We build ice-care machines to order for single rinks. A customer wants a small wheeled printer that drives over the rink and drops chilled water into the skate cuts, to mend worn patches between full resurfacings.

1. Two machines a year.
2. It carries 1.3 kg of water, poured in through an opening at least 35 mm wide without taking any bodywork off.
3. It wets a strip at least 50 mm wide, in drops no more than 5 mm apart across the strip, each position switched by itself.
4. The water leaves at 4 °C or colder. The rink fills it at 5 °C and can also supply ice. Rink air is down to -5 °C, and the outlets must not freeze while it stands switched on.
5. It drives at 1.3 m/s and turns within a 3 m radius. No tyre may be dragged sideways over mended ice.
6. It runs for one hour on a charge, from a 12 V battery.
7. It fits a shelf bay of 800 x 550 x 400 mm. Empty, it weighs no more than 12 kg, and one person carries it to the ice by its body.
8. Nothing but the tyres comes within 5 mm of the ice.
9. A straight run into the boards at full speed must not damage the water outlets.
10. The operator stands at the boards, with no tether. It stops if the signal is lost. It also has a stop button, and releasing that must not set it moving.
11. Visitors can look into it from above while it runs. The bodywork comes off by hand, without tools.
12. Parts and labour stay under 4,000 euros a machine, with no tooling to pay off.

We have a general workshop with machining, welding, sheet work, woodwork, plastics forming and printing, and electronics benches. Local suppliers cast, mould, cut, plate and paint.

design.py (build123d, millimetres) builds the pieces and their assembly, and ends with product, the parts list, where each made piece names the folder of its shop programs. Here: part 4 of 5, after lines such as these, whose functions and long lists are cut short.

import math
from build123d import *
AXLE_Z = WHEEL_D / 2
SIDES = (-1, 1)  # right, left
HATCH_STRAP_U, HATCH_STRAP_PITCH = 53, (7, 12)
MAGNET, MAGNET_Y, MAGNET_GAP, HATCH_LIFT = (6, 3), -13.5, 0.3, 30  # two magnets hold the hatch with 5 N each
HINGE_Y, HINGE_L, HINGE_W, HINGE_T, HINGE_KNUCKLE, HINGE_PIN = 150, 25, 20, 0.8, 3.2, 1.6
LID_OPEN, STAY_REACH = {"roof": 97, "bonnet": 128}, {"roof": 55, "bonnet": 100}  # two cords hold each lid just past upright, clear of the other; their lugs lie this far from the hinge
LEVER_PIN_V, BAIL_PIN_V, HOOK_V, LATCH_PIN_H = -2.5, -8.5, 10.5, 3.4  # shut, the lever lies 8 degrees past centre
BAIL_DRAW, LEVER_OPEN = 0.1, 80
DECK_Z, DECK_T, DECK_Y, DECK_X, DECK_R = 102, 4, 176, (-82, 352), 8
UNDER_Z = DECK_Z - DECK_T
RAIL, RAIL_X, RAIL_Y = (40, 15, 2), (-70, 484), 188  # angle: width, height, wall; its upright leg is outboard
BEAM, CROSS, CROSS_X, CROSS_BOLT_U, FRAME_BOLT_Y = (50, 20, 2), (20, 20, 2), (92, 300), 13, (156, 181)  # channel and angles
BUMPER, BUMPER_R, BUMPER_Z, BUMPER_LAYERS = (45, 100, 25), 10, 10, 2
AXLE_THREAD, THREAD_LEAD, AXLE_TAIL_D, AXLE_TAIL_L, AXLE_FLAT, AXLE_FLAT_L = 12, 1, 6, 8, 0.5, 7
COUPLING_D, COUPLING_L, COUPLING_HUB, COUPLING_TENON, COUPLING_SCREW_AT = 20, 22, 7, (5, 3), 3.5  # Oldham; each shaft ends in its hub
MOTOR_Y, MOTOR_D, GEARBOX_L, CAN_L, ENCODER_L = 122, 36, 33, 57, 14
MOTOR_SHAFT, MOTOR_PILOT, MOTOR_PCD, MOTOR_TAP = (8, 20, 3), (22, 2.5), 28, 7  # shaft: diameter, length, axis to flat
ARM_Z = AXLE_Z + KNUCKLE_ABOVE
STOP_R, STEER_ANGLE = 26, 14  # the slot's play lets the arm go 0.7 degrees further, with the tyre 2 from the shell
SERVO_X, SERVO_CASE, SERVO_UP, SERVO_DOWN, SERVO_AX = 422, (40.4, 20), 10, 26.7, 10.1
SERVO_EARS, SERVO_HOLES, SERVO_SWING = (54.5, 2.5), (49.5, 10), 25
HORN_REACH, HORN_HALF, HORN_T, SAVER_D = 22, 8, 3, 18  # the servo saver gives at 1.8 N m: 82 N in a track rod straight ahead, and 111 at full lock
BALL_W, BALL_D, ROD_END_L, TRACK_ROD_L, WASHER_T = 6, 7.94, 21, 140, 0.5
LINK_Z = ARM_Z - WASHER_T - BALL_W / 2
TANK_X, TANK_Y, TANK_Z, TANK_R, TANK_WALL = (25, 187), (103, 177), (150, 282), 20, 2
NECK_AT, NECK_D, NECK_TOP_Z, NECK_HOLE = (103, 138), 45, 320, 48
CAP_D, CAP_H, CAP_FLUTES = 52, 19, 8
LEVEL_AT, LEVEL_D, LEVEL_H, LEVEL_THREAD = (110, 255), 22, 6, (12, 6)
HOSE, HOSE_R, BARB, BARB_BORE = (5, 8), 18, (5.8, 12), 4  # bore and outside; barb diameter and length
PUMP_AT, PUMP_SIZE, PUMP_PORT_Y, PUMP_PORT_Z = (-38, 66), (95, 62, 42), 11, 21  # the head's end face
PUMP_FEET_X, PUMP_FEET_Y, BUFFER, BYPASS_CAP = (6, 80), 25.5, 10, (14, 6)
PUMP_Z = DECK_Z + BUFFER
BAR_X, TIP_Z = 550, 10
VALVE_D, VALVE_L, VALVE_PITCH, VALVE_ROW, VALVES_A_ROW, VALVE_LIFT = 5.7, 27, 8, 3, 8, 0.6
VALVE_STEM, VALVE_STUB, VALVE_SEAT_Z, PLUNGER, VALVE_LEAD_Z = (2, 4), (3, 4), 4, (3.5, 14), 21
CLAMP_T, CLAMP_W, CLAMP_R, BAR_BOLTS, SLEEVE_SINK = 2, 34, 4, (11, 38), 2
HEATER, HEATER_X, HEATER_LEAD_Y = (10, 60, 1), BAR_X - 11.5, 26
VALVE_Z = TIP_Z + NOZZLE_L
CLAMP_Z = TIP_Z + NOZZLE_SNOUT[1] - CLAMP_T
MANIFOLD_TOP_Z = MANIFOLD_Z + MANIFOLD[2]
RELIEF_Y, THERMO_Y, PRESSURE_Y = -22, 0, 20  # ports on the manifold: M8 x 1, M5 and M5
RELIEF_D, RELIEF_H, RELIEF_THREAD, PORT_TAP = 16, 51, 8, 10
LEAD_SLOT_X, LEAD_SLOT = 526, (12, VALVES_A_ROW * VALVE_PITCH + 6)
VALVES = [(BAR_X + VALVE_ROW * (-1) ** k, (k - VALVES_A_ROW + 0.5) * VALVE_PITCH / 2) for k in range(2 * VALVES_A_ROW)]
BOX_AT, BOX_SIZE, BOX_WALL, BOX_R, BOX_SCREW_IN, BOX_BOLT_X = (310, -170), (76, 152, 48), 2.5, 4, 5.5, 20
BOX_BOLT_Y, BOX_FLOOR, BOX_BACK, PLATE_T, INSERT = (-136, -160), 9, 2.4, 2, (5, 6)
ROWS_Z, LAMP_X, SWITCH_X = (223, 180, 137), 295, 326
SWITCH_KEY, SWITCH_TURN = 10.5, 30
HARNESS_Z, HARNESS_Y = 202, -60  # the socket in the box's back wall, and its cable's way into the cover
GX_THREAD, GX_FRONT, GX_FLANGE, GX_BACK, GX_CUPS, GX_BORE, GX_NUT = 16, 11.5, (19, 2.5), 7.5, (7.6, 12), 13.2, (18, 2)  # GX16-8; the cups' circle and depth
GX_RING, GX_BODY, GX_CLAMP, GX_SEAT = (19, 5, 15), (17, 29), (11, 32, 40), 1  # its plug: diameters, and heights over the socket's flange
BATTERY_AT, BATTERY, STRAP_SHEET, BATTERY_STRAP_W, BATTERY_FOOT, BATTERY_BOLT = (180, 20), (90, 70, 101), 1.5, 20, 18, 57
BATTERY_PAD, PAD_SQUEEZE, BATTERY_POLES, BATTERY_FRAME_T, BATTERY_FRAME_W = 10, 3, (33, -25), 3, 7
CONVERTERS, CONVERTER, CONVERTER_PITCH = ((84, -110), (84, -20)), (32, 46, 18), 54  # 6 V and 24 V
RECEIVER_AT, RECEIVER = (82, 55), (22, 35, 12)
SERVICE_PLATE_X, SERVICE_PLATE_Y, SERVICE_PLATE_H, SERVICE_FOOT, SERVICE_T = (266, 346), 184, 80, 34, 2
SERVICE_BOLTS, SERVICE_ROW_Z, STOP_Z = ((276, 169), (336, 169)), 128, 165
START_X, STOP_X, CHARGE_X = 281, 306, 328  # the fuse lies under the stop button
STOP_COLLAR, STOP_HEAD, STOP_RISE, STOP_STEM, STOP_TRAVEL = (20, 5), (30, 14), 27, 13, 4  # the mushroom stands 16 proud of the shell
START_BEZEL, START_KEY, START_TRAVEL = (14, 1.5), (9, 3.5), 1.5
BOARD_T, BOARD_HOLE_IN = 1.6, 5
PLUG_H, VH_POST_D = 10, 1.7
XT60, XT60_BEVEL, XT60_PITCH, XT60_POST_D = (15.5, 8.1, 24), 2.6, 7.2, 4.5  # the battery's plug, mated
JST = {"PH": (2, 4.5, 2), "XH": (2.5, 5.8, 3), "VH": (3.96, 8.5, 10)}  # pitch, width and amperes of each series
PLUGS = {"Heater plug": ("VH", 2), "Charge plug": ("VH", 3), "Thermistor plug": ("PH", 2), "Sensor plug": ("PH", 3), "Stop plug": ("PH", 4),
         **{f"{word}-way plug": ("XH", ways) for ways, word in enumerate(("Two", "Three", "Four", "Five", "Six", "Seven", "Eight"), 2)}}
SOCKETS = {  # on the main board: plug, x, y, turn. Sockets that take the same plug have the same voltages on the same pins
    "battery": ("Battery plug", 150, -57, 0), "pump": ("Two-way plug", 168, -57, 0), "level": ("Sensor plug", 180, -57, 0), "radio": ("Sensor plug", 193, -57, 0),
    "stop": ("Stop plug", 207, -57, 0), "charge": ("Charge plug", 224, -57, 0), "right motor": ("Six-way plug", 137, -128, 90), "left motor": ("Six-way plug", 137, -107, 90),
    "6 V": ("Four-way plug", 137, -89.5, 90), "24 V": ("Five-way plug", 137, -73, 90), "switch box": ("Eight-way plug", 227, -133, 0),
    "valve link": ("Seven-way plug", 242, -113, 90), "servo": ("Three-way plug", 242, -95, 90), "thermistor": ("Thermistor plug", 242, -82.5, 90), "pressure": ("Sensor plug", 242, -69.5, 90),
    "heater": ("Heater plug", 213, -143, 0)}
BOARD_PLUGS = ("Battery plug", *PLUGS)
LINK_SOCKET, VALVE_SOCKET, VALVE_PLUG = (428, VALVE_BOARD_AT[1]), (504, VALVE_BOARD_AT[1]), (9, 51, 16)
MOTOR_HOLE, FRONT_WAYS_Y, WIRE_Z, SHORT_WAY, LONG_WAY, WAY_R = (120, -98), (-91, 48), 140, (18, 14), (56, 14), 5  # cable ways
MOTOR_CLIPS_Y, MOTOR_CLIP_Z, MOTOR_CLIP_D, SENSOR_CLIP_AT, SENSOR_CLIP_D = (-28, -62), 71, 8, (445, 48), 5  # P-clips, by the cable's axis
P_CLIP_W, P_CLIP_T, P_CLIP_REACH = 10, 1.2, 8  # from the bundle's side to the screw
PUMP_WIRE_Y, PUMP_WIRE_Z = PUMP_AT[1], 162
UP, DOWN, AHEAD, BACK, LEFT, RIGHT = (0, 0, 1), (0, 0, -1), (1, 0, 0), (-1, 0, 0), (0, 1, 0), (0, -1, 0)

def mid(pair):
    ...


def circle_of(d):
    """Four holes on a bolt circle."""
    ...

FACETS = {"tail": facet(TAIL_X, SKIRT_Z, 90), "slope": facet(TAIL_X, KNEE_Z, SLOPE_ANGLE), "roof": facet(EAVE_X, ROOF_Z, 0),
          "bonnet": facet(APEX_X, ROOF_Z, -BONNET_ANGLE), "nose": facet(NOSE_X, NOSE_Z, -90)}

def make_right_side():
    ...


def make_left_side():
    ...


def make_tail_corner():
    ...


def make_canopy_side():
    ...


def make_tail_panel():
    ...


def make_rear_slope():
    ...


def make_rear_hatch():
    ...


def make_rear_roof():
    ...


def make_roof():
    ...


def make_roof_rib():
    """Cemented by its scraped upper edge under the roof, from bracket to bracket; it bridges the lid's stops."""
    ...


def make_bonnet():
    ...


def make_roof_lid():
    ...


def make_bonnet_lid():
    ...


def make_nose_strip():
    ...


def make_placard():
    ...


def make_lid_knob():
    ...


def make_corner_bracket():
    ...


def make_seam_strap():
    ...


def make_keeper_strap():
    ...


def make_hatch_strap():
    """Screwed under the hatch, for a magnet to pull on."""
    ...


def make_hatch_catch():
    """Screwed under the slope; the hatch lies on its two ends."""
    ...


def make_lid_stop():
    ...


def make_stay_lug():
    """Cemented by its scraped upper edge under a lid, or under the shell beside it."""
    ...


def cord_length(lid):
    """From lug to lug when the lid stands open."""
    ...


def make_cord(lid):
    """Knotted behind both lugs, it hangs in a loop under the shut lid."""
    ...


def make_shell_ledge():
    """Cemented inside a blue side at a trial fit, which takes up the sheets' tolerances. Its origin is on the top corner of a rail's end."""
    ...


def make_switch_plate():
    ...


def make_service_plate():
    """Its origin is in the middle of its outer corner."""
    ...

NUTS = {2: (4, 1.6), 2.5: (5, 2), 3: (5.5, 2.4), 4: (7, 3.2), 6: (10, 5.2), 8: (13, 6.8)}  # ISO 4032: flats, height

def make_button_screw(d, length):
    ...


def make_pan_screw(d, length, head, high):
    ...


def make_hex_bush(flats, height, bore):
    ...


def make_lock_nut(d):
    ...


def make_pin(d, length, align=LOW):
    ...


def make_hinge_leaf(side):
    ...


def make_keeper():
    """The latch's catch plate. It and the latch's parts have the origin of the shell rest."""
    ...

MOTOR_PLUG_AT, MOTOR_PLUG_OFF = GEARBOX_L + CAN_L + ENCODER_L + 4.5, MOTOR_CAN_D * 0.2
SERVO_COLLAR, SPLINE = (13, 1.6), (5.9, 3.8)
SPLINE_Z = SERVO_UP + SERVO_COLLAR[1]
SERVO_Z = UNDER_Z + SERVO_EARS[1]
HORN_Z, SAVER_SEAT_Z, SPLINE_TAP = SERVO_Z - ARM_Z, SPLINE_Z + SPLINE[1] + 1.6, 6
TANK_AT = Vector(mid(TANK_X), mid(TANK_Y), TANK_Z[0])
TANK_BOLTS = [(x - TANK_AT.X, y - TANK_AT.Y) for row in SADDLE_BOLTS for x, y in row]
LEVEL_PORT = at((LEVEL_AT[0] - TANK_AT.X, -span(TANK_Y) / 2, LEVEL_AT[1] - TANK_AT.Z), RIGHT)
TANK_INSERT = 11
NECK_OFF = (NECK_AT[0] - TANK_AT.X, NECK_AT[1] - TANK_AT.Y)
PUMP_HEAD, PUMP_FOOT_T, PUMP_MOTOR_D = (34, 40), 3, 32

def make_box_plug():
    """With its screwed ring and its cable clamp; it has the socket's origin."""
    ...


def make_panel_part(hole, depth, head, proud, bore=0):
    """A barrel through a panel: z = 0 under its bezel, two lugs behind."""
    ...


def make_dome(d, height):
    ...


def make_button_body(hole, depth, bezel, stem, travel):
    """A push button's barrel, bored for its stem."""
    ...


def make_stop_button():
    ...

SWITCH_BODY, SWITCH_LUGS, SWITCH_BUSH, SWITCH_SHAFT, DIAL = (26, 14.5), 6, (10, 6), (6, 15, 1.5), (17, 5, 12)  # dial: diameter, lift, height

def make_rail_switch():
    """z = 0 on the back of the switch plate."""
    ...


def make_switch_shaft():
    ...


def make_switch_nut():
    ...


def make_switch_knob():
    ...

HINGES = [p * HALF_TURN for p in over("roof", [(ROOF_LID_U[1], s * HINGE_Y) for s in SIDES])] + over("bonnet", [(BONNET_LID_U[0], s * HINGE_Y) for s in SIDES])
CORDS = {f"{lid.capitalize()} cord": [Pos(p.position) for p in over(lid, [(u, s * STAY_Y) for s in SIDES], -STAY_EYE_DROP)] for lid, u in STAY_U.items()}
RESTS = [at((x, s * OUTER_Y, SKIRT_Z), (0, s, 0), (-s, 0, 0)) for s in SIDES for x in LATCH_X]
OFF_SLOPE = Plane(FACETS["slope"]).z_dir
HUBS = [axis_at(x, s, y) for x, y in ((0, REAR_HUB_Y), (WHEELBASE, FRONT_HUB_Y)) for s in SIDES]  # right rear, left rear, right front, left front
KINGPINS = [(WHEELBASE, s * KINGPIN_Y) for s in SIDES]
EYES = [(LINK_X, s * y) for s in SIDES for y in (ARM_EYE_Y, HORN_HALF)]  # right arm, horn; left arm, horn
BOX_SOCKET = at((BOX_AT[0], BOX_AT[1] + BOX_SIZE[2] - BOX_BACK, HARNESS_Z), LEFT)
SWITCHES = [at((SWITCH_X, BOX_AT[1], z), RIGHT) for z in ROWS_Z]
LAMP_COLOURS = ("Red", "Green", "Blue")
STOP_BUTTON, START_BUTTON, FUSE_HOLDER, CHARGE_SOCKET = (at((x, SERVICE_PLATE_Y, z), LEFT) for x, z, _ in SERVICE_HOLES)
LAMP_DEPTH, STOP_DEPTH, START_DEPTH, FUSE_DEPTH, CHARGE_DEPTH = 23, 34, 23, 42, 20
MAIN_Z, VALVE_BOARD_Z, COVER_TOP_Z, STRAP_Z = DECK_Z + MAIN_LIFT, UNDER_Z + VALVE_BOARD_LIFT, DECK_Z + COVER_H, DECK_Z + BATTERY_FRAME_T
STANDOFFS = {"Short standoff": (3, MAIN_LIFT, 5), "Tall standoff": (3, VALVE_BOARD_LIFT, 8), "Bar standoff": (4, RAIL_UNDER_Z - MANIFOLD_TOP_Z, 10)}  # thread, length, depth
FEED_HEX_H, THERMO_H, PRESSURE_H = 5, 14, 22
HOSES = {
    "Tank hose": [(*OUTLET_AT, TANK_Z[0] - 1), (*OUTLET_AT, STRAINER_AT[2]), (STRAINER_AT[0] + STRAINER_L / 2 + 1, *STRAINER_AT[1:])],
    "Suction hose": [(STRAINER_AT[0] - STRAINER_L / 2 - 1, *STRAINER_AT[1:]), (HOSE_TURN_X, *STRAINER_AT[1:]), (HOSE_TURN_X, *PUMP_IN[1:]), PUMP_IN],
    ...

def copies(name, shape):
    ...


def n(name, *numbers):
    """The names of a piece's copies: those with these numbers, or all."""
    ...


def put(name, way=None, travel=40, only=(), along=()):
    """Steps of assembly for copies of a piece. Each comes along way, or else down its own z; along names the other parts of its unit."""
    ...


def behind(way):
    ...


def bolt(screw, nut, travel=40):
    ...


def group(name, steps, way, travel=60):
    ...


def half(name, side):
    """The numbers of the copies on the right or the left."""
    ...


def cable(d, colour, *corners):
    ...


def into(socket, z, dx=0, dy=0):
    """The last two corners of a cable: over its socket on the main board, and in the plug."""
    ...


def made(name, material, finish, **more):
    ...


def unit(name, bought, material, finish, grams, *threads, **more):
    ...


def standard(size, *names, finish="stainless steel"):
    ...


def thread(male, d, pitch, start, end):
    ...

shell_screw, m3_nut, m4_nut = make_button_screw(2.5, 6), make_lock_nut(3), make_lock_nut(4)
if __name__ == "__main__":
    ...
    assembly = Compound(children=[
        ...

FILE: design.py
        *copies("Box socket nut", make_hex_bush(*GX_NUT, GX_THREAD)),  # Box socket nut
        *copies("Box plug", make_box_plug()),  # Box plug
        *copies("Switch plate", make_switch_plate()),  # Switch plate
        *copies("Plate screw", make_pan_screw(2.9, 9.5, 5.5, 2.2)),  # Plate screw
        *copies("Rail switch", make_rail_switch()),  # Rail switch
        *copies("Switch shaft", make_switch_shaft()),  # Switch shaft
        *copies("Switch nut", make_switch_nut()),  # Switch nut
        *copies("Switch knob", make_switch_knob()),  # Switch knob
        *copies("Red lamp", make_panel_part(12, LAMP_DEPTH, 17, 4, 10)),  # Red lamp
        *copies("Red lens", make_dome(10, 9)),  # Red lens
        *copies("Green lamp", make_panel_part(12, LAMP_DEPTH, 17, 4, 10)),  # Green lamp
        *copies("Green lens", make_dome(10, 9)),  # Green lens
        *copies("Blue lamp", make_panel_part(12, LAMP_DEPTH, 17, 4, 10)),  # Blue lamp
        *copies("Blue lens", make_dome(10, 9)),  # Blue lens
        *copies("Lamp nut", make_hex_bush(15, 2.5, 12)),  # Lamp nut
        *copies("Service plate", make_service_plate()),  # Service plate
        *copies("Service screw", make_button_screw(4, 16)),  # Service screw
        *copies("Service nut", m4_nut),  # Service nut
        *copies("Stop switch", make_button_body(16, STOP_DEPTH, STOP_COLLAR, STOP_STEM, STOP_TRAVEL)),  # Stop switch
        *copies("Stop button", make_stop_button()),  # Stop button
        *copies("Stop switch nut", make_hex_bush(19, 3, 16)),  # Stop switch nut
        *copies("Start switch", make_button_body(12, START_DEPTH, START_BEZEL, START_KEY[0], START_TRAVEL)),  # Start switch
        *copies("Start button", make_dome(*START_KEY)),  # Start button
        *copies("Start switch nut", make_hex_bush(15, 2.5, 12)),  # Start switch nut
        *copies("Fuse holder", make_panel_part(12, FUSE_DEPTH, 15, 10)),  # Fuse holder
        *copies("Fuse holder nut", make_hex_bush(15, 2.5, 12)),  # Fuse holder nut
        *copies("Charging socket", make_panel_part(8, CHARGE_DEPTH, 11, 3, 5.6)),  # Charging socket
        *copies("Socket nut", make_hex_bush(10, 2, 8)),  # Socket nut
        *copies("Right side", make_right_side()),  # Right side
        *copies("Left side", make_left_side()),  # Left side
        *copies("Tail corner", make_tail_corner()),  # Tail corner
        *copies("Canopy side", make_canopy_side()),  # Canopy side
        *copies("Seam strap", make_seam_strap()),  # Seam strap
        *copies("Seam screw", shell_screw),  # Seam screw
        *copies("Corner bracket", make_corner_bracket()),  # Corner bracket
        *copies("Side screw", shell_screw),  # Side screw
        *copies("Panel screw", shell_screw),  # Panel screw
        *copies("Keeper", make_keeper()),  # Keeper
        *copies("Keeper strap", make_keeper_strap()),  # Keeper strap
        *copies("Keeper screw", shell_screw),  # Keeper screw
        *copies("Shell ledge", make_shell_ledge()),  # Shell ledge
        *copies("Placard", make_placard()),  # Placard
        *copies("Placard screw", make_button_screw(2.5, 8)),  # Placard screw
        *copies("Placard nut", make_lock_nut(2.5)),  # Placard nut
        *copies("Tail panel", make_tail_panel()),  # Tail panel
        *copies("Rear slope", make_rear_slope()),  # Rear slope
        *copies("Rear hatch", make_rear_hatch()),  # Rear hatch
        *copies("Rear roof", make_rear_roof()),  # Rear roof
        *copies("Roof", make_roof()),  # Roof
        *copies("Roof rib", make_roof_rib()),  # Roof rib
        *copies("Bonnet", make_bonnet()),  # Bonnet
        *copies("Nose strip", make_nose_strip()),  # Nose strip
        *copies("Roof lid", make_roof_lid()),  # Roof lid
        *copies("Bonnet lid", make_bonnet_lid()),  # Bonnet lid
        *copies("Hatch strap", make_hatch_strap()),  # Hatch strap
        *copies("Hatch screw", shell_screw),  # Hatch screw
        *copies("Hatch catch", make_hatch_catch()),  # Hatch catch
        *copies("Hatch magnet", make_pin(*MAGNET)),  # Hatch magnet
        *copies("Catch screw", make_button_screw(2.5, 14)),  # Catch screw
        *copies("Catch nut", make_lock_nut(2.5)),  # Catch nut
        *copies("Lid stop", make_lid_stop()),  # Lid stop
        *copies("Lid stop screw", shell_screw),  # Lid stop screw
        *copies("Stay lug", make_stay_lug()),  # Stay lug
        *copies("Roof cord", make_cord("roof")),  # Roof cord
        *copies("Bonnet cord", make_cord("bonnet")),  # Bonnet cord
        *copies("Hinge fixed leaf", make_hinge_leaf(-1)),  # Hinge fixed leaf
        *copies("Hinge moving leaf", make_hinge_leaf(1)),  # Hinge moving leaf
        *copies("Hinge screw", make_pan_screw(2, 8, 4, 1.6)),  # Hinge screw
        *copies("Hinge nut", make_lock_nut(2)),  # Hinge nut
        *copies("Lid screw", make_pan_screw(2, 8, 4, 1.6)),  # Lid screw
        *copies("Lid nut", make_lock_nut(2)),  # Lid nut
        *copies("Lid knob", make_lid_knob()),  # Lid knob
        *copies("Knob screw", make_button_screw(4, 25)),  # Knob screw
        *copies("Knob nut", m4_nut),  # Knob nut
    ])

    AL, SHEET_AL, INOX, TURNED_INOX = "aluminium 6061-T6", "aluminium 5052-H32", "stainless steel 304", "stainless steel 303"
    BLUE, WHITE, BLACK = "#14287a plastic", "#eef0fa plastic", "#1c1c1e plastic"
    WHEEL, BEARING = "robot wheel 125 x 25, rubber tread on a PP centre, 8 mm bore with drive slot", "flanged ball bearing F608-2RS 8 x 22 x 7, stainless"
    MOTOR, SERVO_UNIT = "planetary gear motor 36 mm, 12 V, 200 rpm, 0.9 N m, encoder", "sealed hobby servo standard 60 g, 6 V, 2 N m, metal gears"
    ROD_END, HINGE = "female rod end M3, right-hand, bore 3, 2.4 kN", "brass butt hinge 25 x 20 x 0.8, 2 screws a leaf, 1 kg a pair"
    VALVE, TANK = "inline solenoid dispensing valve 5.7 x 27, 24 V 1.2 W, shut by its spring, 1 bar", "HDPE tank 1.3 l with vented cap, two hose tails, a sensor port and four M4 inserts"
    SWITCH, STOP = "rotary on-off switch 26 mm, 24 V 3 A, with detent", "emergency stop button 16 mm, 30 mm mushroom head, twist release, 24 V 3 A, 1 NC"
    START, COUPLING = "panel push button 12 mm, momentary, raised, 24 V 2 A", "Oldham coupling 20 x 22, bores 6 and 8, 1.5 N m, for 1.3 mm and 3 degrees out of line"
    LATCH = "stainless case toggle latch 30 x 25 with wire bail, 200 N"
    FUSE, CHARGE = "panel fuse holder 12 mm, 16 A, with 12.5 A slow fuse", "DC panel socket 5.5 x 2.1, 12 V 3 A"
    VALVE_NUMBERS = range(1, len(VALVES) + 1)
    WHEELS = ("right rear wheel", "left rear wheel", "right front wheel", "left front wheel")
    OLDHAM, LATCHES = ("Coupling", "Coupling disc", "Coupling hub"), range(1, len(RESTS) + 1)
    HANDS, ROWS = ("right", "left"), ("logic", "power", "valve")
    DELIVERY, STAYS = ("Cooler hose", "Feed hose"), [(cord, f"{lid} lid") for lid, name in zip(LID_OPEN, CORDS) for cord in n(name)]

    pieces = {
        **made("Right side", "acrylic", BLUE), **made("Left side", "acrylic", BLUE), **made("Placard", "acrylic", "#b5222e plastic"),
        **{k: v for name in ("Tail corner", "Tail panel", "Rear slope", "Rear hatch", "Rear roof") for k, v in made(name, "acrylic", WHITE).items()},
        **{k: v for name in ("Canopy side", "Roof", "Roof lid", "Bonnet", "Bonnet lid", "Nose strip", "Lid knob", "Deck", "Deck packer", "Battery frame", "Bath floor", "Bath wall", "Bath lid", "Shell ledge",
                              "Roof rib", "Stay lug")
           for k, v in made(name, "acrylic", "clear").items()},
        **{k: v for name in ("Cover top", "Cover right wall", "Cover left wall", "Cover rear wall", "Cover front wall") for k, v in made(name, "acrylic", BLACK).items()},
        **{k: v for name in ("Corner bracket", "Seam strap", "Lid stop", "Keeper strap") for k, v in made(name, INOX, "stainless steel").items()},
        **{k: v for name in ("Rear axle", "Front axle", "Kingpin", "Track rod", "Nozzle", "Axle spacer") for k, v in made(name, TURNED_INOX, "stainless steel").items()},
        **{k: v for name in ("Right rail", "Left rail", "Axle beam", "Cross member", "Front member") for k, v in made(name, "aluminium 6063-T6", "aluminium").items()},
        **{k: v for name in ("Shell rest", "Bearing block", "Knuckle block", "Kingpin housing", "Cover post", "Clamp sleeve") for k, v in made(name, AL, "aluminium").items()},
        **{k: v for name in ("Motor bracket", "Battery strap", "Service plate", "Steering arm", "Nose plate", "Bar guard", "Clamp plate", "Rear rib", "Front rib")
           for k, v in made(name, SHEET_AL, "aluminium").items()},
        **made("Cooling coil", SHEET_AL, "aluminium", set=True), **made("Switch plate", SHEET_AL, "#84878a anodised aluminium"), **made("Hatch strap", "stainless steel 430", "stainless steel"),
        **made("Manifold", AL, "anodised aluminium"), **made("Battery pad", "foam", "black foam"), **made("Bumper pad", "foam", "white foam"),
        **made("Tank saddle", "PETG", "grey plastic"), **made("Switch box", "PETG", BLACK), **made("Hatch catch", "PETG", WHITE),
        **made("Main board", "FR4", "green plastic"), **made("Valve board", "FR4", "black plastic"),
        # The screws of frame, bearing blocks, motors, steering and print bar clamp metal only: M3 to 1 N m, M4 to 2, M6 to 7, and the axle nuts to 8.
        # Screws that bear on acrylic carry no wheel load; they are turned until the head seats, and an eighth of a turn on. Nuts have nylon rings, but for those under the pump's buffers.
        # Set screws and screws in tapped metal are bought with a dry locking patch, since a liquid locker crazes acrylic; they are listed plain
        **standard("ISO7380 M2.5x6", "Seam screw", "Side screw", "Panel screw", "Hatch screw", "Lid stop screw", "Keeper screw", "Latch screw", "Small rib screw"),
        **standard("ISO7380 M2.5x8", "Placard screw"), **standard("ISO7380 M2.5x14", "Catch screw"), **standard("ISO10511 M2.5", "Placard nut", "Catch nut"),
        **standard("ISO7045 M2x8", "Hinge screw", "Lid screw"), **standard("ISO10511 M2", "Hinge nut", "Lid nut"),
        **standard("ISO7380 M3x6", "Board screw", "Saver screw", "Rib screw"), **standard("ISO7380 M3x8", "Standoff screw"), **standard("ISO7380 M3x12", "Servo screw", "Converter screw"),
        **standard("ISO4762 M3x8", "Motor screw"), **standard("ISO4762 M3x10", "Link screw"), **standard("ISO4762 M3x12", "Housing screw"),
        **standard("ISO10511 M3", "Housing nut", "Servo nut", "Converter nut"), **standard("ISO4032 M3", "Rod nut"),
        **standard("ISO7089 M3", "Link washer", "Servo washer"),
        **standard("ISO7380 M4x8", "Hub screw"), **standard("ISO7380 M4x10", "Rest screw", "Bar screw"),
        **standard("ISO7380 M4x12", "Frame screw", "Guard screw", "Knuckle screw", "Cover screw", "Clip screw", "Box screw"),
        **standard("ISO7380 M4x14", "Deck screw", "Bracket bolt", "Bath screw", "Post screw"), **standard("ISO7380 M4x16", "Battery screw", "Service screw"),
        **standard("ISO7380 M4x25", "Knob screw"), **standard("ISO4762 M6x25", "Steering stop"),
        **standard("ISO4762 M4x12", "Block screw"), **standard("ISO4762 M4x60", "Tank screw"), **standard("ISO4762 M4x65", "Clamp screw"),
        **standard("ISO10511 M4", "Frame nut", "Guard nut", "Deck nut", "Bracket nut", "Pump nut", "Bath nut", "Battery nut", "Service nut", "Knob nut", "Clip nut"), **standard("ISO4032 M4", "Buffer nut"),
        **standard("ISO4026 M4x5", "Coupling screw"), **standard("ISO7040 M6", "Kingpin nut", "Stop nut"), **standard("ISO7040 M8", "Axle nut"),
        **standard("ISO2338 3x8", "Block dowel"), **standard("INSERT M4x6", "Box insert", finish="brass"), **standard("MAGNET 6x3", "Hatch magnet", finish="nickel"),
        **{k: v for name in ("Hub washer", "Deck washer") for k, v in unit(name, "large washer ISO7093 M4, 12 x 1, stainless", "stainless steel", "stainless steel", 0.78).items()},
        **unit("Latch base", LATCH, "stainless steel", "stainless steel", 2.8), **unit("Latch lever", LATCH, "stainless steel", "stainless steel", 1.7),
        **unit("Latch bail", LATCH, "stainless steel", "stainless steel", 1, flexible=True), **unit("Keeper", "stainless catch plate 30 x 10 for a case toggle latch", "stainless steel", "stainless steel", 2.2),
        **unit("Drive pin", "stainless slotted spring pin 3 x 16", "stainless steel", "stainless steel", 0.53, flexible=True), **standard("TAPPING 2.9x9.5", "Plate screw"),
        "Valve O-ring": {"bought": "ORING 2x1", "material": "rubber EPDM", "finish": "black rubber"},
        **unit("Nozzle seal", "silicone sealing sleeve 1 x 2.2, 1.9 long", "silicone", "#e4e6e6 plastic", 0.01),
        **unit("Grommet", "rubber grommet for a 12 mm hole, 12 x 9, 2 mm panel", "rubber", "black rubber", 0.85, flexible=True),
        **unit("Short trim", "rubber edge trim for 2 mm sheet, 55 long", "rubber EPDM", "black rubber", 0.6, flexible=True),
        **unit("Long trim", "rubber edge trim for 2 mm sheet, 131 long", "rubber EPDM", "black rubber", 1.3, flexible=True),
        **unit("Lead trim", "rubber edge trim for 2 mm sheet, 155 long", "rubber EPDM", "black rubber", 1.5, flexible=True),
        **unit("Motor cable clip", "nylon P-clip 8 mm, 10 wide, M4, black", "PA6", BLACK, 0.75, flexible=True),
        **unit("Sensor cable clip", "nylon P-clip 5 mm, 10 wide, M4, black", "PA6", BLACK, 0.6, flexible=True),
        **unit("Wheel centre", WHEEL, "PP", "#707a82 plastic", 75), **unit("Tyre", WHEEL, "rubber NR", "#2c2e33 rubber", 85),
        **unit("Bearing outer ring", BEARING, "stainless steel", "steel", 9), **unit("Bearing inner ring", BEARING, "stainless steel", "steel", 4),
        **unit("Gearbox", MOTOR, "steel and zinc", "steel", 151.8, *[thread(False, 3, 0.5, (x, y, 0), (x, y, -MOTOR_TAP)) for x, y in circle_of(MOTOR_PCD)]),
        **unit("Drive motor", MOTOR, "zinc steel", "grey zinc steel", 227), **unit("Motor shaft", MOTOR, "steel C45", "steel", 11),
        **{k: v for name, bore in (("Coupling", MOTOR_SHAFT[0]), ("Coupling hub", AXLE_TAIL_D)) for k, v in
           unit(name, COUPLING, "aluminium", "aluminium", 5.5, thread(False, 4, 0.7, (COUPLING_D / 2, 0, COUPLING_SCREW_AT), (bore / 2 - 0.5, 0, COUPLING_SCREW_AT))).items()},
        **unit("Coupling disc", COUPLING, "acetal", BLACK, 2.7),
        **unit("Kingpin bush", "flanged plain bush 10 x 12 x 10, flange 18, plastic", "acetal", "dark grey plastic", 0.7),
        **unit("Servo case", SERVO_UNIT, "PA6-GF30", "#4a6c9b plastic", 59),
        **unit("Servo output", SERVO_UNIT, "steel", "steel", 1.5, thread(False, 3, 0.5, SPLINE_Z + SPLINE[1], SPLINE_Z + SPLINE[1] - SPLINE_TAP)),
        **unit("Servo saver", "servo saver for a 25-tooth spline, gives at 1.8 N m, with two-hole aluminium horn", "aluminium", "aluminium", 11,
               *[thread(False, 3, 0.5, (HORN_REACH, j * HORN_HALF, HORN_Z), (HORN_REACH, j * HORN_HALF, HORN_Z - HORN_T)) for j in SIDES]),
        **unit("Rod end", ROD_END, "zinc steel", "zinc steel", 4.5, thread(False, 3, 0.5, -ROD_END_L, 10 - ROD_END_L)), **unit("Rod end ball", ROD_END, "bearing steel", "chrome", 1.5),
        **unit("Tank", TANK, "HDPE", "#848b94 plastic", 140, thread(True, NECK_D, 3, (*NECK_OFF, NECK_TOP_Z - TANK_AT.Z), (*NECK_OFF, NECK_TOP_Z - TANK_AT.Z - 15)),
               thread(False, LEVEL_THREAD[0], 1, LEVEL_PORT.position, (LEVEL_PORT * Pos(0, 0, -LEVEL_THREAD[1])).position),
               *[thread(False, 4, 0.7, (x, y, 0), (x, y, TANK_INSERT)) for x, y in TANK_BOLTS]),

        **unit("Filler cap", "vented tank cap 45 mm", "PP", BLACK, 14, thread(False, NECK_D, 3, 4 - CAP_H, 0)),
        **unit("Level sensor", "optical level switch M12x1 with seal, 5 V", "PC", BLACK, 6, thread(True, LEVEL_THREAD[0], 1, 0, -LEVEL_THREAD[1])), **unit("Strainer", "inline strainer 50 micron, hose 5 mm", "PP", "white plastic", 8),
        **unit("Pump", "diaphragm pump 12 V 12 W, 1.8 l/min free flow, built-in bypass opening at 1.2 bar, 1.5 bar shut off, hose 5 mm", "PP", "dark grey plastic", 230),
        **unit("Pump buffer", "rubber-metal buffer 10 x 10, two M4 studs", "zinc steel", "black", 3.7, thread(True, 4, 0.7, 0, -BUFFER), thread(True, 4, 0.7, BUFFER, 2 * BUFFER)),
        **unit("Bath sleeve", "foam pipe insulation 130 x 6", "foam", "black foam", 18), **unit("Bath bung", "closed-cell foam bung 64 mm with grip", "foam", "black foam", 5),
        **unit("Drain bung", "rubber bung 10 mm with pull ring", "rubber EPDM", "black rubber", 2.7),
        **{name: {"bought": f"silicone hose 5 x 8, {name.lower()}", "material": "silicone", "finish": "#e4e6e6 plastic", "tube": HOSE[1]} for name in HOSES if name not in DELIVERY},
        **{name: {"bought": f"soft polyurethane hose 5 x 8, 6 bar, {name.lower()}", "material": "TPU", "finish": "#e4e6e6 plastic", "tube": HOSE[1]} for name in DELIVERY},
        **unit("Nozzle heater", "self-adhesive PTC heater strip 60 x 10, 12 V 3 W, sealed, self-limiting at 40 C", "silicone", "#b5502a rubber", 1.2),
        **unit("Hose clip", "single-ear hose clip 8 mm", "stainless steel", "stainless steel", 0.6, flexible=True),
        **unit("Drain plug", "hexagon screw plug M10x1, 10 long, with seal", "stainless steel", "stainless steel", 14, thread(True, 10, 1, 0, -10)),
        **unit("Feed tail", "hose tail M10x1, 10 long, with seal, hose 5 mm", "stainless steel", "stainless steel", 13, thread(True, 10, 1, 0, -10)),
        **unit("Relief valve", "inline relief valve 0.5 bar, 1.5 l/min, M8x1 with seal to hose 5 mm", "acetal", "#2b3560 plastic", 16, thread(True, RELIEF_THREAD, 1, 0, -7)),
        **unit("Thermistor", "screw-in thermistor 10k, M5 with seal", "stainless steel", "stainless steel", 4, thread(True, 5, 0.8, 0, -5)),
        **unit("Pressure sensor", "pressure sensor 0 to 1 bar, 5 V, M5 with seal", "stainless steel", "stainless steel", 14, thread(True, 5, 0.8, 0, -5)),
        **unit("Valve", VALVE, "stainless steel", "stainless steel", 3.5, thread(True, 3, 0.5, 0, -VALVE_STUB[1])), **unit("Valve plunger", VALVE, "stainless steel", "stainless steel", 0.7),
        **{name: {"bought": f"hexagon standoff M{d} x {length}, female-female, {NUTS[d][0]} across flats, brass", "material": "brass", "finish": "brass", "grams": grams,
                  "threads": [thread(False, d, pitch, 0, deep), thread(False, d, pitch, length, length - deep)]}
           for (name, (d, length, deep)), pitch, grams in zip(STANDOFFS.items(), (0.5, 0.5, 0.7), (1.76, 9.3, 7))},
        **unit("Battery", "LiFePO4 battery 12.8 V 6 Ah, 90 x 70 x 101, with 15 A protection board and thermistor", "ABS", "dark grey plastic", 730),
        **unit("Servo converter", "potted DC converter 12 V to 6 V 3 A", "ABS", BLACK, 40), **unit("Valve converter", "potted DC converter 12 V to 24 V 1 A", "ABS", BLACK, 40),
        **unit("Receiver", "radio receiver 2.4 GHz, serial output, 5 V", "ABS", BLACK, 8),
        **{k: v for name, (series, ways) in (*PLUGS.items(), ("Link plug", PLUGS["Seven-way plug"])) for pitch, _, amps in [JST[series]]
           for k, v in unit(name, f"JST {series} socket and plug, {ways} ways, {amps} A", "PA6", "white plastic", round(0.05 * pitch ** 2 * ways, 1)).items()},
        **unit("Battery plug", "XT60 board socket and plug, 2 ways, 30 A", "PA6", "yellow plastic", 7),
        **unit("Box socket", "GX aviation connector, 16 mm panel socket, 8 pins, 125 V, 5 A", "zinc", "nickel", 11.7, thread(True, GX_THREAD, 1, 0, GX_FRONT)),
        **unit("Box socket nut", "panel nut M16x1, 2 thick", "brass", "nickel", 1.4, thread(False, GX_THREAD, 1, 0, GX_NUT[1])),
        **unit("Box plug", "GX aviation plug GX16-8, 8 contacts, 7 mm cable, 200 V, 5 A", "zinc", "nickel", 23.7, thread(False, GX_THREAD, 1, GX_RING[1], GX_FRONT)),
        **unit("Valve plug", "box header and plug, 34 ways, 1 A", "PBT-GF30", BLACK, 8),
        **unit("Rail switch", SWITCH, "PA6-GF30", BLACK, 12, thread(True, SWITCH_BUSH[0], 0.75, 0, SWITCH_BUSH[1])), **unit("Switch shaft", SWITCH, "PA6-GF30", BLACK, 1),
        **unit("Switch nut", "panel nut M10x0.75 with captive washer", "brass", "nickel", 3, thread(False, SWITCH_BUSH[0], 0.75, 0, 2.5)),
        **unit("Switch knob", "control knob for shaft 6 mm D, 17 x 12, black", "ABS", BLACK, 2.4),
        **{k: v for name, tint, volts in zip(LAMP_COLOURS, ("#c42a36", "#1c7a44", "#1c5cb8"), (12, 12, 24)) for lamp in [f"panel indicator lamp 12 mm, LED, {volts} V, {name.lower()}"]
           for k, v in {**unit(f"{name} lamp", lamp, "PA6", BLACK, 4, thread(True, 12, 1, 0, 5 - LAMP_DEPTH)), **unit(f"{name} lens", lamp, "PC", f"{tint} plastic", 0.6)}.items()},
        **unit("Lamp nut", "panel nut M12x1", "brass", "nickel", 1.7, thread(False, 12, 1, 0, 2.5)), **unit("Fuse holder nut", "panel nut M12x1", "brass", "nickel", 1.7, thread(False, 12, 1, 0, 2.5)),
        **unit("Stop switch", STOP, "PA6", BLACK, 12, thread(True, 16, 1, 0, -15)), **unit("Stop button", STOP, "PA6", "red plastic", 6),
        **unit("Start switch", START, "stainless steel", "stainless steel", 5, thread(True, 12, 1, 0, -12)), **unit("Start button", START, "stainless steel", "stainless steel", 0.8),
        **unit("Start switch nut", "panel nut M12x1", "brass", "nickel", 1.7, thread(False, 12, 1, 0, 2.5)),
        **unit("Stop switch nut", "panel nut M16x1", "brass", "nickel", 3, thread(False, 16, 1, 0, 3)),
        **unit("Fuse holder", FUSE, "bakelite", BLACK, 9, thread(True, 12, 1, 0, -12)),
        **unit("Charging socket", CHARGE, "brass", "nickel", 4, thread(True, 8, 0.75, 0, -9)), **unit("Socket nut", "panel nut M8x0.75", "brass", "nickel", 0.7, thread(False, 8, 0.75, 0, 2)),
        **unit("Hinge fixed leaf", HINGE, "brass", "brass", 2.6), **unit("Hinge moving leaf", HINGE, "brass", "brass", 1.9),
        **{name: {"bought": f"clear nylon cord 1 mm, 400 N, {cord_length(lid):.0f} between its lugs", "material": "PA6", "finish": "clear", "flexible": True} for lid, name in zip(LID_OPEN, CORDS)},
    }

    # With the cap unscrewed, the four latches open and their bails turned down, the whole shell lifts off; it is listed with the chassis
    bodies = {
        "chassis": n("Deck"),
        **{wheel: [c for name in ("Wheel centre", "Tyre", "Drive pin", "Axle nut", "Hub washer", "Hub screw") for c in n(name, k)] + n("Bearing inner ring", 2 * k - 1, 2 * k) + n("Axle spacer", k, k + 4)
           + ([c for name in ("Rear axle", *OLDHAM, "Motor shaft") for c in n(name, k)] + n("Coupling screw", 2 * k - 1, 2 * k) if k < 3 else n("Front axle", k - 2))
           for k, wheel in enumerate(WHEELS, 1)},
        **{f"{hand} knuckle": n("Knuckle block", k) + n("Steering arm", k) + n("Knuckle screw", 2 * k - 1, 2 * k) + n("Kingpin", k) + n("Kingpin nut", k) + n("Bearing outer ring", 2 * k + 3, 2 * k + 4)
           + n("Rod end ball", 2 * k - 1) + n("Link washer", 2 * k - 1) + n("Link screw", 2 * k - 1) for k, hand in enumerate(HANDS, 1)},
        **{f"{hand} track rod": n("Track rod", k) + n("Rod end", 2 * k - 1, 2 * k) + n("Rod nut", 2 * k - 1, 2 * k) for k, hand in enumerate(HANDS, 1)},
        "servo horn": n("Servo output") + n("Servo saver") + n("Saver screw") + n("Rod end ball", 2, 4) + n("Link washer", 2, 4) + n("Link screw", 2, 4),
        **{f"{lid.lower()} lid": n(f"{lid} lid") + n("Hinge moving leaf", 2 * k - 1, 2 * k) + n("Lid knob", k) + n("Knob screw", k) + n("Knob nut", k)
           + n("Stay lug", 4 * k - 3, 4 * k - 1) + n("Lid screw", *range(4 * k - 3, 4 * k + 1)) + n("Lid nut", *range(4 * k - 3, 4 * k + 1)) for k, lid in enumerate(("Roof", "Bonnet"), 1)},
        **{f"{row} knob": n("Switch shaft", k) + n("Switch knob", k) for k, row in enumerate(ROWS, 1)},
        "hatch": n("Rear hatch") + n("Hatch strap") + n("Hatch screw"), "stop button": n("Stop button"), "start button": n("Start button"),
        **{f"lever {k}": n("Latch lever", k) for k in LATCHES}, **{f"bail {k}": n("Latch bail", k) for k in LATCHES},
        **{f"plunger {k}": n("Valve plunger", k) for k in VALVE_NUMBERS},
    }

    def hinge(name, base, moves, point, axis, **more):
        return {"name": name, "type": "hinge", "on": base, "moves": moves, "at": list(point), "axis": list(axis), **more}

    def slide(name, moves, point, axis, travel, **more):
        return {"name": name, "type": "slide", "on": "chassis", "moves": moves, "at": list(point), "axis": list(axis), "range": [0, travel], **more}

    def latch_pin(k, v):
        """A point and the axis about which a lever opens."""
        return (RESTS[k - 1] * Pos(0, v, LATCH_PIN_H)).position, -Plane(RESTS[k - 1]).x_dir

    joints = [
        hinge("steering", "chassis", "servo horn", (SERVO_X, 0, ARM_Z), UP, range=[-SERVO_SWING, SERVO_SWING]),
        # The servo's swing turns the inner wheel 12.8 degrees and the outer 11.0; the stop screws meet their slots' ends 0.7 beyond this range
        *[hinge(f"{hand} kingpin", "chassis", f"{hand} knuckle", (*KINGPINS[k], ARM_Z), UP, range=[-STEER_ANGLE, STEER_ANGLE]) for k, hand in enumerate(HANDS)],
        *[hinge(f"{hand} rod", "servo horn", f"{hand} track rod", (*EYES[2 * k + 1], LINK_Z), UP, range=[-35, 35]) for k, hand in enumerate(HANDS)],
        *[hinge(wheel, base, wheel, hub.position, LEFT) for wheel, hub, base in zip(WHEELS, HUBS, ("chassis", "chassis", "right knuckle", "left knuckle"))],
        *[hinge(f"{lid} lid", "chassis", f"{lid} lid", (place * Pos(0, 0, HINGE_KNUCKLE / 2)).position, axis, range=[0, LID_OPEN[lid]], holds_by="hand")
          for lid, place, axis in (("roof", HINGES[0], LEFT), ("bonnet", HINGES[2], RIGHT))],
        *[hinge(f"{row} switch", "chassis", f"{row} knob", SWITCHES[k].position, RIGHT, range=[0, SWITCH_TURN], holds_by=n("Rail switch", k + 1) + n("Switch shaft", k + 1)) for k, row in enumerate(ROWS)],
        *[slide(f"valve {k}", f"plunger {k}", (x, y, VALVE_Z + VALVE_SEAT_Z), UP, VALVE_LIFT) for k, (x, y) in enumerate(VALVES, 1)],
        slide("rear hatch", "hatch", (FACETS["slope"] * Pos(HATCH_STRAP_U, 0)).position, OFF_SLOPE, HATCH_LIFT, loose=True),
        *[slide(name.lower(), f"{name.lower()} button", place.position, RIGHT, travel, holds_by=n(f"{name} switch") + n(f"{name} button"))
          for name, place, travel in (("Stop", STOP_BUTTON, STOP_TRAVEL), ("Start", START_BUTTON, START_TRAVEL))],
        *[hinge(f"latch {k}", "chassis", f"lever {k}", *latch_pin(k, LEVER_PIN_V), range=[0, LEVER_OPEN], holds_by=n("Latch bail", k) + n("Keeper", k)) for k in LATCHES],
        *[hinge(f"bail {k}", f"lever {k}", f"bail {k}", *latch_pin(k, BAIL_PIN_V), range=[-LEVER_OPEN, 0]) for k in LATCHES],
    ]

    def join(how, first, second):
        """Pairs copies in turn; a single copy is joined to all the others."""
        return [[a, b, how] for a, b in zip(first, second * len(first) if len(second) == 1 else second)]

    joins = [
        *join("press", n("Bearing outer ring")[::2], n("Bearing block") + n("Knuckle block")),
        *join("press", n("Drive pin"), n("Rear axle") + n("Front axle")), *join("press", n("Kingpin bush"), 2 * n("Kingpin housing")),
        *join("press", n("Block dowel"), [b for b in n("Bearing block") for _ in SIDES]), *join("press", n("Box insert"), n("Switch box")),  # the inserts go in hot
        *join("press", n("Switch knob"), n("Switch shaft")), *join("press", n("Bath bung") + n("Drain bung"), n("Bath lid") + n("Bath floor")),
        *join("glue", n("Bath floor") + n("Bath lid") + n("Bath sleeve"), n("Bath wall")), *join("glue", n("Cooling coil"), n("Bath lid")),
        *[[f"{colour} lens-1", f"{colour} lamp-1", "press"] for colour in LAMP_COLOURS],  # as the lamps are sold
        *join("glue", n("Shell ledge"), 2 * n("Right side") + 2 * n("Left side")), *join("glue", n("Deck packer"), n("Deck")), *join("glue", n("Hatch magnet"), n("Hatch catch")),
        *join("glue", n("Roof rib"), n("Roof")), *join("glue", n("Stay lug"), [f"{lid}{part}-1" for lid in ("Roof", "Bonnet") for _ in SIDES for part in (" lid", "")]),
        *join("tie", [cord for cord, _ in STAYS for _ in SIDES], n("Stay lug")),
        *join("glue", n("Bumper pad"), n("Bar guard")), *join("glue", n("Nozzle heater"), n("Clamp plate")),
        *join("glue", n("Receiver") + n("Battery pad"), n("Deck") + n("Battery strap")),  # by double-sided tape
        # Only the sockets are soldered; each is drawn as one piece with the plug that is pushed into it
        *join("solder", [c for name in BOARD_PLUGS for c in n(name)], n("Main board")), *join("solder", n("Link plug") + n("Valve plug"), n("Valve board")),
        # The hoses are pushed over their tails by hand
        *join("press", HOSE_ENDS := [f"{name}-1" for name in HOSES for _ in SIDES],
              [f"{name}-1" for name in ("Tank", "Strainer", "Strainer", "Pump", "Pump", "Cooling coil", "Cooling coil", "Feed tail", "Relief valve", "Tank")]),
        *join("crimp", n("Hose clip"), HOSE_ENDS),
    ]

    def bearing_steps(k):
        return [*put("Bearing outer ring", travel=15, only=[2 * k - 1], along=["Bearing inner ring"]), *put("Axle spacer", behind, 15, [k]),
                *put("Bearing outer ring", travel=15, only=[2 * k], along=["Bearing inner ring"])]

    def axle_steps(k):
        """The axle, its drive pin pressed in on the bench, into the block with this number."""
        axle = ("Rear axle", k) if k < 3 else ("Front axle", k - 2)
        return [*group(f"axle {k}", [*put(axle[0], only=[axle[1]]), *put("Drive pin", travel=20, only=[k])], (0, SIDES[(k - 1) % 2], 0), 70),
                *put("Axle spacer", behind, 30, [k + 4]), *put("Axle nut", travel=25, only=[k])]

    def drive_steps(k, side):
        hub = [*put("Bearing block", only=[k]), *put("Block dowel", travel=12, only=half("Block dowel", side)), *bearing_steps(k), *axle_steps(k)]
        motor = [*put("Motor bracket", only=[k]), *put("Gearbox", behind, only=[k], along=["Drive motor", "Motor shaft"]), *put("Motor screw", only=half("Motor screw", side)),
                 *put("Coupling", only=[k], along=OLDHAM[1:]), *put("Coupling screw", travel=15, only=[2 * k - 1])]
        return [*group(f"{HANDS[k - 1]} rear hub", hub, DOWN, 80), *put("Block screw", only=half("Block screw", side)),
                *group(f"{HANDS[k - 1]} motor", motor, [[0, -side * 2 * AXLE_TAIL_L, 0], [0, 0, -80]]), *put("Bracket bolt", only=half("Bracket bolt", side)),
                *put("Bracket nut", travel=15, only=half("Bracket nut", side)), *put("Coupling screw", travel=15, only=[2 * k])]

    def steering_steps(k, side):
        knuckle = [*put("Knuckle block", only=[k]), *put("Steering arm", UP, only=[k]), *put("Knuckle screw", only=half("Knuckle screw", side)), *bearing_steps(k + 2), *axle_steps(k + 2)]
        rod = [*put("Track rod", only=[k]), *put("Rod nut", behind, 20, [2 * k - 1, 2 * k]), *put("Rod end", travel=20, only=[2 * k - 1, 2 * k], along=["Rod end ball"])]
        return [*group(f"{HANDS[k - 1]} housing", [*put("Kingpin housing", only=[k]), *put("Kingpin bush", travel=15, only=[k, k + 2])], DOWN),
                *put("Housing screw", only=half("Housing screw", side)), *put("Housing nut", travel=20, only=half("Housing nut", side)),
                *group(f"{HANDS[k - 1]} knuckle", knuckle, DOWN, 80), *put("Kingpin", travel=50, only=[k]), *put("Kingpin nut", only=[k]),
                *put("Link washer", only=[2 * k - 1, 2 * k]), *group(f"{HANDS[k - 1]} track rod", rod, DOWN), *put("Link screw", only=[2 * k - 1, 2 * k])]

    def flank_steps(k, side):
        inward = (0, -side, 0)
        return [*put(("Right side", "Left side")[k - 1]), *[s for name in ("Tail corner", "Canopy side") for s in put(name, (0, side, 0), only=[k])],
                *[s for name in ("Seam strap", "Corner bracket", "Keeper strap", "Shell ledge") for s in put(name, inward, only=half(name, side))],
                *[s for name in ("Keeper", "Seam screw", "Side screw", "Keeper screw") for s in put(name, only=half(name, side))]]

    bath = [*put("Bath floor"), *put("Bath wall"), *put("Bath sleeve", travel=120), *group("cooler", [*put("Bath lid"), *put("Cooling coil", DOWN)], UP, 120), *put("Bath bung")]
    print_bar = [*put("Manifold"), *put("Drain plug"), *put("Feed tail"), *put("Thermistor"), *put("Pressure sensor"), *put("Relief valve"), *put("Valve O-ring", DOWN),
                 *[s for k in VALVE_NUMBERS for s in group(f"valve {k}", [*put("Nozzle", only=[k]), *put("Nozzle seal", travel=10, only=[k]), *put("Valve", travel=10, only=[k], along=["Valve plunger"])], DOWN, 50)],
                 *put("Clamp sleeve", DOWN), *group("clamp plate", [*put("Clamp plate"), *put("Nozzle heater")], DOWN, 40), *put("Clamp screw", travel=70), *put("Bar standoff")]
    controls = [*put("Switch plate"), *put("Rail switch", behind, along=["Switch shaft"]), *put("Switch nut"), *put("Switch knob"),
                *[s for colour in LAMP_COLOURS for s in put(f"{colour} lamp", along=[f"{colour} lens"])], *put("Lamp nut")]
    shell = [*group("right flank", [*flank_steps(1, -1), *put("Placard"), *bolt("Placard screw", "Placard nut")], RIGHT),
             *[s for name in ("Tail panel", "Rear slope", "Rear roof", "Roof", "Bonnet", "Nose strip") for s in put(name)],
             *group("left flank", flank_steps(2, 1), LEFT), *put("Panel screw"),
             *[s for k in (1, 2) for s in group(f"catch {k}", [*put("Hatch catch", only=[k]), *put("Hatch magnet", travel=10, only=[k])], tuple(-OFF_SLOPE), 20)], *bolt("Catch screw", "Catch nut"),
             *group("hatch", [*put("Rear hatch"), *put("Hatch strap", behind), *put("Hatch screw")], tuple(OFF_SLOPE), HATCH_LIFT), *put("Lid stop", behind), *put("Lid stop screw"),
             *put("Roof rib", DOWN), *put("Roof lid"), *put("Bonnet lid"), *put("Stay lug", DOWN, 20), *put("Hinge fixed leaf", along=["Hinge moving leaf"]), *bolt("Hinge screw", "Hinge nut"), *bolt("Lid screw", "Lid nut"),
             *put("Lid knob"), *bolt("Knob screw", "Knob nut"), {"put": [cord for cord, _ in STAYS], "in_place": "tied"}]
    order = [
        *put("Right rail"), *put("Cross member", DOWN), *put("Axle beam", DOWN), *put("Left rail"), *put("Nose plate", travel=110), *put("Front member", LEFT, 2 * RAIL_Y + 20),
        *put("Grommet", travel=20), *put("Lead trim", travel=10), *bolt("Frame screw", "Frame nut"), *put("Bar guard", AHEAD, 60), *bolt("Guard screw", "Guard nut"),
        *[s for k in range(BUMPER_LAYERS) for s in put("Bumper pad", AHEAD, only=[k + 1])], *bolt("Steering stop", "Stop nut"), *put("Shell rest", DOWN), *put("Rest screw"), *drive_steps(1, -1), *drive_steps(2, 1),
        *put("Servo case", UP, along=["Servo output"]), *put("Servo washer"), *bolt("Servo screw", "Servo nut"), *put("Servo saver"), *put("Saver screw"),
        *steering_steps(1, -1), *steering_steps(2, 1),
        *put("Tall standoff"), *put("Standoff screw", only=(5, 6, 7, 8)), *group("print bar", print_bar, DOWN, 140), *put("Bar screw"),
        *group("deck", [*put("Deck"), *put("Deck packer", DOWN)], UP), *put("Deck washer"), *bolt("Deck screw", "Deck nut"),
        *put("Pump buffer"), *put("Buffer nut"), *put("Pump"), *put("Pump nut"), *group("bath", bath, UP), *bolt("Bath screw", "Bath nut"), *put("Drain bung"),
        *put("Tank saddle", UP), *group("tank", [*put("Tank"), *put("Level sensor")], UP), *put("Tank screw", travel=70),
        # Each hose is led through its grommets with its clips on it and pushed onto its tails, and the clips are then pinched shut
        *[{"put": n(name), "in_place": "threaded"} for name in HOSES if name != "Suction hose"], *put("Strainer", BACK, 20), {"put": n("Suction hose"), "in_place": "threaded"},
        {"put": n("Hose clip"), "in_place": "threaded"},
        *put("Battery frame"), *put("Battery"), *group("battery strap", [*put("Battery strap"), *put("Battery pad", DOWN)], UP, 110), *bolt("Battery screw", "Battery nut"),
        *put("Servo converter"), *put("Valve converter"), *bolt("Converter screw", "Converter nut"), *put("Receiver"),
        *put("Short standoff"), *put("Standoff screw", only=(1, 2, 3, 4)),
        *group("main board", [*put("Main board"), *[s for name in BOARD_PLUGS for s in put(name)]], UP),
        *group("valve board", [*put("Valve board"), *put("Link plug"), *put("Valve plug")], UP), *put("Board screw"),
        # The box is wired to its socket and shut on the bench; its harness is plugged in at both ends once the cover's walls stand
        *group("switch box", [*put("Switch box"), *put("Box insert", travel=10), *put("Box socket", behind, 70), *put("Box socket nut", travel=20),
                              *group("controls", controls, RIGHT), *put("Plate screw")], UP), *put("Box screw"),
        *put("Service plate"), *bolt("Service screw", "Service nut"), *put("Stop switch", along=["Stop button"]), *put("Stop switch nut"),
        *put("Start switch", along=["Start button"]), *put("Start switch nut"), *put("Fuse holder", travel=50), *put("Fuse holder nut", travel=45), *put("Charging socket"), *put("Socket nut"),
        *put("Cover post"), *put("Post screw"), *put("Cover right wall", UP, 160),
        *[s for wall, trim in (("left", put("Short trim", travel=10, only=[1])), ("rear", put("Short trim", travel=10, only=[2])), ("front", put("Long trim", travel=10)))
          for s in group(f"{wall} wall", [*put(f"Cover {wall} wall"), *trim], UP, 160)],
        *put("Box plug", travel=20), *put("Motor cable clip", travel=15), *put("Sensor cable clip", travel=15), *put("Clip screw", travel=20), *put("Clip nut", travel=12),
        *group("cover top", [*put("Cover top"), *put("Rear rib", DOWN), *put("Front rib", DOWN), *put("Rib screw"), *put("Small rib screw")], UP), *put("Cover screw"),
        *group("shell", shell, UP, 250), *put("Filler cap"),
        *[{"put": n("Latch base", k) + n("Latch lever", k) + n("Latch bail", k), "path": [[0, 0, 2.5], list(Plane(RESTS[k - 1]).z_dir * 20)]} for k in LATCHES], *put("Latch screw"),
        *put("Wheel centre", along=["Tyre"]), *put("Hub washer"), *put("Hub screw"),
    ]

    # 12 V, 11 A at the peak: battery (15 A) > fuse holder (12.5 A) > XT60 plug of the main board (30 A). The charging socket, for a 14.6 V LiFePO4 charger, joins behind it through a 2 A resettable fuse.
    #   The battery holds 77 Wh, and gives 65 at the rink's cold: 73 minutes at 53 W.
    # 12 V logic, 0.5 A: 1.1 A resettable fuse > logic switch (red lamp) > nozzle heater (0.25 A, on from the start, by its own leads), relay coils and 5 V regulator.
    # 5 V, 0.16 A: regulator > controller, receiver, encoders, thermistor, pressure sensor and the switch that tells a full tank. The controller stops the pump if the manifold's pressure is missing or too high.
    # 12 V power, 10.4 A at the peak (motors 5.8, pump 1, converters 1.8 and 1.9; green lamp): through two 16 A relays in series. Their coils hang on the power switch and the stop button, and behind
    #   these on the start button, which a third relay bridges. A released stop button therefore starts nothing. The controller's transistor works the second relay, and drops it when the radio is lost.
    #   One input reads the held coil supply, the link between the two relays and this rail: 0 V stopped, 1.4 V started, 3.4 V running. A stuck first relay shows as 0.4 V while stopped,
    #   a stuck second one as 3.4 V before the controller has closed it. The controller clears its commands at a stop, and refuses to run after either.
    #   The rail feeds two bridges (a 3 A fuse each, and a shunt by which the controller limits them to 2.9 A; six-core cables to motor and encoder) and, through a 1.5 A resettable fuse, the pump (1 A).
    #   When the second relay drops, its rest contact puts 11 ohms across this rail, and the motors brake through the bridges' diodes, as hard as the tyres grip on ice.
    # 6 V, 3 A: power rail > 2 A resettable fuse > servo converter > steering servo, with its pulse from the controller.
    # 24 V, 0.8 A: power rail > 2.6 A resettable fuse > valve switch > valve converter (blue lamp) > link cable > valve board > sixteen transistors > valves, 50 mA each.
    #   That board makes its own 5 V, takes the controller's four lines through series resistors, and keeps the valves shut while its rail comes up.
    # The leads of battery, pump, heater and servo are drawn core by core; each other cable is a sheath round all the cores that its unit needs
    POLE_Z, VALVE_PLUG_Z, NOSE_WIRE_Z = DECK_Z + BATTERY[2] + 6, VALVE_BOARD_Z + BOARD_T + VALVE_PLUG[2], UNDER_Z + 10
    MINUS, PLUS = ((BATTERY_AT[0] + j * BATTERY_POLES[0], BATTERY_AT[1] + BATTERY_POLES[1]) for j in SIDES)
    BUNDLE_X, BUNDLE_Z = CROSS_X[0] - P_CLIP_T - MOTOR_CLIP_D / 2, UNDER_Z + P_CLIP_T + SENSOR_CLIP_D / 2

    CUPS_Y, HARNESS_END_Y = BOX_SOCKET.position.Y - GX_CUPS[1], BOX_SOCKET.position.Y + GX_CLAMP[2]

    def clipped(dy, dz, end):
        return [(x, SENSOR_CLIP_AT[1] + dy, BUNDLE_Z + dz) for x in (SENSOR_CLIP_AT[0] + 35, end)]

    cables = [
        *[cable(4, "black", (0, s * (MOTOR_Y - MOTOR_PLUG_AT), start), (0, 0, start), (BUNDLE_X, 0, z), (BUNDLE_X, y, z), (MOTOR_HOLE[0], y, z), (MOTOR_HOLE[0], y, top), *into(f"{hand} motor", top))
          for hand, s, top in zip(HANDS, SIDES, (150, 156)) for start, y, z in [(AXLE_Z - s * MOTOR_PLUG_OFF, MOTOR_HOLE[1] + 10 * s, MOTOR_CLIP_Z - 2 * s)]],
        cable(3, "black", (*MINUS, POLE_Z), (*MINUS, POLE_Z + 16), (157, -45, POLE_Z + 16), *into("battery", POLE_Z + 16, -XT60_PITCH / 2)),
        cable(3, "red", (*PLUS, POLE_Z), (*PLUS, POLE_Z + 16), (246, 62, POLE_Z + 16), (246, 62, WIRE_Z + 3), (STOP_X - 3, 62, WIRE_Z + 3), (STOP_X - 3, 100, SERVICE_ROW_Z), (STOP_X - 3, SERVICE_PLATE_Y - FUSE_DEPTH, SERVICE_ROW_Z)),
        cable(3, "red", (STOP_X + 3, SERVICE_PLATE_Y - FUSE_DEPTH, SERVICE_ROW_Z), (STOP_X + 3, 100, SERVICE_ROW_Z), (STOP_X + 3, 55, WIRE_Z + 3), (238, 55, WIRE_Z + 3), (238, 10, 172), (238, -30, 172), *into("battery", 172, XT60_PITCH / 2)),
        # The stop button (normally shut) is on pins 1 and 2 of its plug; the start button (normally open) is on pins 3 and 4, which the third relay bridges
        *[cable(2.5, "grey", (x, SERVICE_PLATE_Y - depth, z), (x, 115, z), (START_X + dx, y, WIRE_Z - 3), (244 + dx, y, WIRE_Z - 3), (244 + dx, -24 - dx, WIRE_Z - 3),
                (SOCKETS["stop"][1] + dx, -24 - dx, WIRE_Z - 3), *into("stop", WIRE_Z - 3, dx))
          for x, depth, z, y, dx in ((STOP_X, STOP_DEPTH, STOP_Z, 71, -2), (START_X, START_DEPTH, SERVICE_ROW_Z, 67, 2))],
        cable(2.5, "grey", (CHARGE_X, SERVICE_PLATE_Y - CHARGE_DEPTH, SERVICE_ROW_Z), (CHARGE_X, 110, SERVICE_ROW_Z), (CHARGE_X, 48, WIRE_Z - 3), (250, 48, WIRE_Z - 3), (250, -32, WIRE_Z - 3), (SOCKETS["charge"][1], -32, WIRE_Z - 3), *into("charge", WIRE_Z - 3)),
        *[cable(3, "black", (x, y, DECK_Z + CONVERTER[2]), (x, y, WIRE_Z), (104, SOCKETS[rail][2], WIRE_Z), *into(rail, WIRE_Z)) for rail, (x, _), y in zip(("6 V", "24 V"), CONVERTERS, (-98, -30))],
        cable(2.5, "grey", (*RECEIVER_AT, DECK_Z + RECEIVER[2]), (*RECEIVER_AT, 148), (105, -28, 148), (193, -28, 148), *into("radio", 148)),
        cable(2.5, "black", (LEVEL_AT[0], TANK_Y[0] - LEVEL_H / 2, LEVEL_AT[1] - LEVEL_D / 2), (LEVEL_AT[0], TANK_Y[0] - LEVEL_H / 2, WIRE_Z), (LEVEL_AT[0], -22, WIRE_Z), (SOCKETS["level"][1], -22, WIRE_Z), *into("level", WIRE_Z)),
        *[cable(1.8, colour, (40 + dx, PUMP_AT[1], PUMP_Z + PUMP_PORT_Z + PUMP_MOTOR_D / 2), (40 + dx, PUMP_WIRE_Y, z), (100, PUMP_WIRE_Y, z), (100, -34, z),
                (SOCKETS["pump"][1] + dx, -34, z), *into("pump", z, dx)) for colour, dx, z in (("red", -1.25, PUMP_WIRE_Z + 1), ("black", 1.25, PUMP_WIRE_Z - 1))],
        *[cable(2, colour, (x, end, z), (x, y, z), cup, (cup[0], CUPS_Y, cup[2])) for dz, z in zip((2.5, 0, -2.5), ROWS_Z)
          for colour, x, end, dx in (("black", SWITCH_X, BOX_AT[1] + SWITCH_BODY[1] + SWITCH_LUGS, 2.5), ("grey", LAMP_X, BOX_AT[1] - PLATE_T + LAMP_DEPTH, -2.5))
          for y in [mid((end, CUPS_Y))] for cup in [(BOX_AT[0] + dx, y, HARNESS_Z + dz)]],
        cable(6, "black", (BOX_AT[0], HARNESS_END_Y, HARNESS_Z), (BOX_AT[0], HARNESS_Y, HARNESS_Z), (SOCKETS["switch box"][1], HARNESS_Y, HARNESS_Z), *into("switch box", HARNESS_Z)),
        cable(4, "#d8c8a8", (*LINK_SOCKET, VALVE_BOARD_Z + BOARD_T + PLUG_H), (*LINK_SOCKET, 182), (390, -50, 182), (355, SOCKETS["valve link"][2], WIRE_Z), *into("valve link", WIRE_Z)),
        *[cable(1.3, colour, (SERVO_X - SERVO_AX, 1.4 * j, z), (395 - 0.8 * j, 1.4 * j, z), (340 - 1.5 * j, SOCKETS["servo"][2] + dy, WIRE_Z), *into("servo", WIRE_Z, 0, dy))
          for j, colour in enumerate(("brown", "red", "orange"), -1) for z, dy in [(SERVO_Z + SERVO_DOWN - 4, JST["XH"][0] * j)]],
        cable(2, "white", (BAR_X, THERMO_Y, MANIFOLD_TOP_Z + THERMO_H), (BAR_X, THERMO_Y, NOSE_WIRE_Z), (536, 44, NOSE_WIRE_Z), *clipped(-0.9, 1.05, 390), (325, SOCKETS["thermistor"][2], WIRE_Z), *into("thermistor", WIRE_Z)),
        cable(2.5, "grey", (BAR_X, PRESSURE_Y, MANIFOLD_TOP_Z + PRESSURE_H), (BAR_X, PRESSURE_Y, NOSE_WIRE_Z), (546, 52, NOSE_WIRE_Z), *clipped(1.2, 0, 380), (315, SOCKETS["pressure"][2], WIRE_Z), *into("pressure", WIRE_Z)),
        *[cable(1.3, colour, (HEATER_X, y, CLAMP_Z + CLAMP_T + HEATER[2]), (HEATER_X, y, VALVE_Z + 6), (LEAD_SLOT_X - 3, y, VALVE_Z + 6), (LEAD_SLOT_X - 3, y, NOSE_WIRE_Z - 2), (505, 44 + j, NOSE_WIRE_Z - 4),
                *clipped(0.5 * j - 1.1, -0.5 * j - 1.05, 385), (320, -76 + j, WIRE_Z), (SOCKETS["heater"][1] + dx, -76 + j, WIRE_Z), *into("heater", WIRE_Z, dx))
          for j, colour in ((1, "red"), (-1, "black")) for y, dx in [(HEATER_LEAD_Y + j, -j * JST["VH"][0] / 2)]],

        *[cable(1.4, ("grey", "black")[k % 2], (x - VALVE_D / 2, y, VALVE_Z + VALVE_LEAD_Z), (LEAD_SLOT_X, y, VALVE_Z + VALVE_LEAD_Z), (LEAD_SLOT_X, y, NOSE_WIRE_Z + 6),
                (LEAD_SLOT_X - 6, pin, VALVE_PLUG_Z + 9), (VALVE_SOCKET[0], pin, VALVE_PLUG_Z + 9), (VALVE_SOCKET[0], pin, VALVE_PLUG_Z))
          for k, (x, y) in enumerate(VALVES) for pin in [VALVE_SOCKET[1] + (k - VALVES_A_ROW + 0.5) * 2.54]],
    ]

    ODD, EVEN = VALVE_NUMBERS[::2], VALVE_NUMBERS[1::2]

    def valves(lift, numbers):
        return {f"valve {k}": lift for k in numbers}
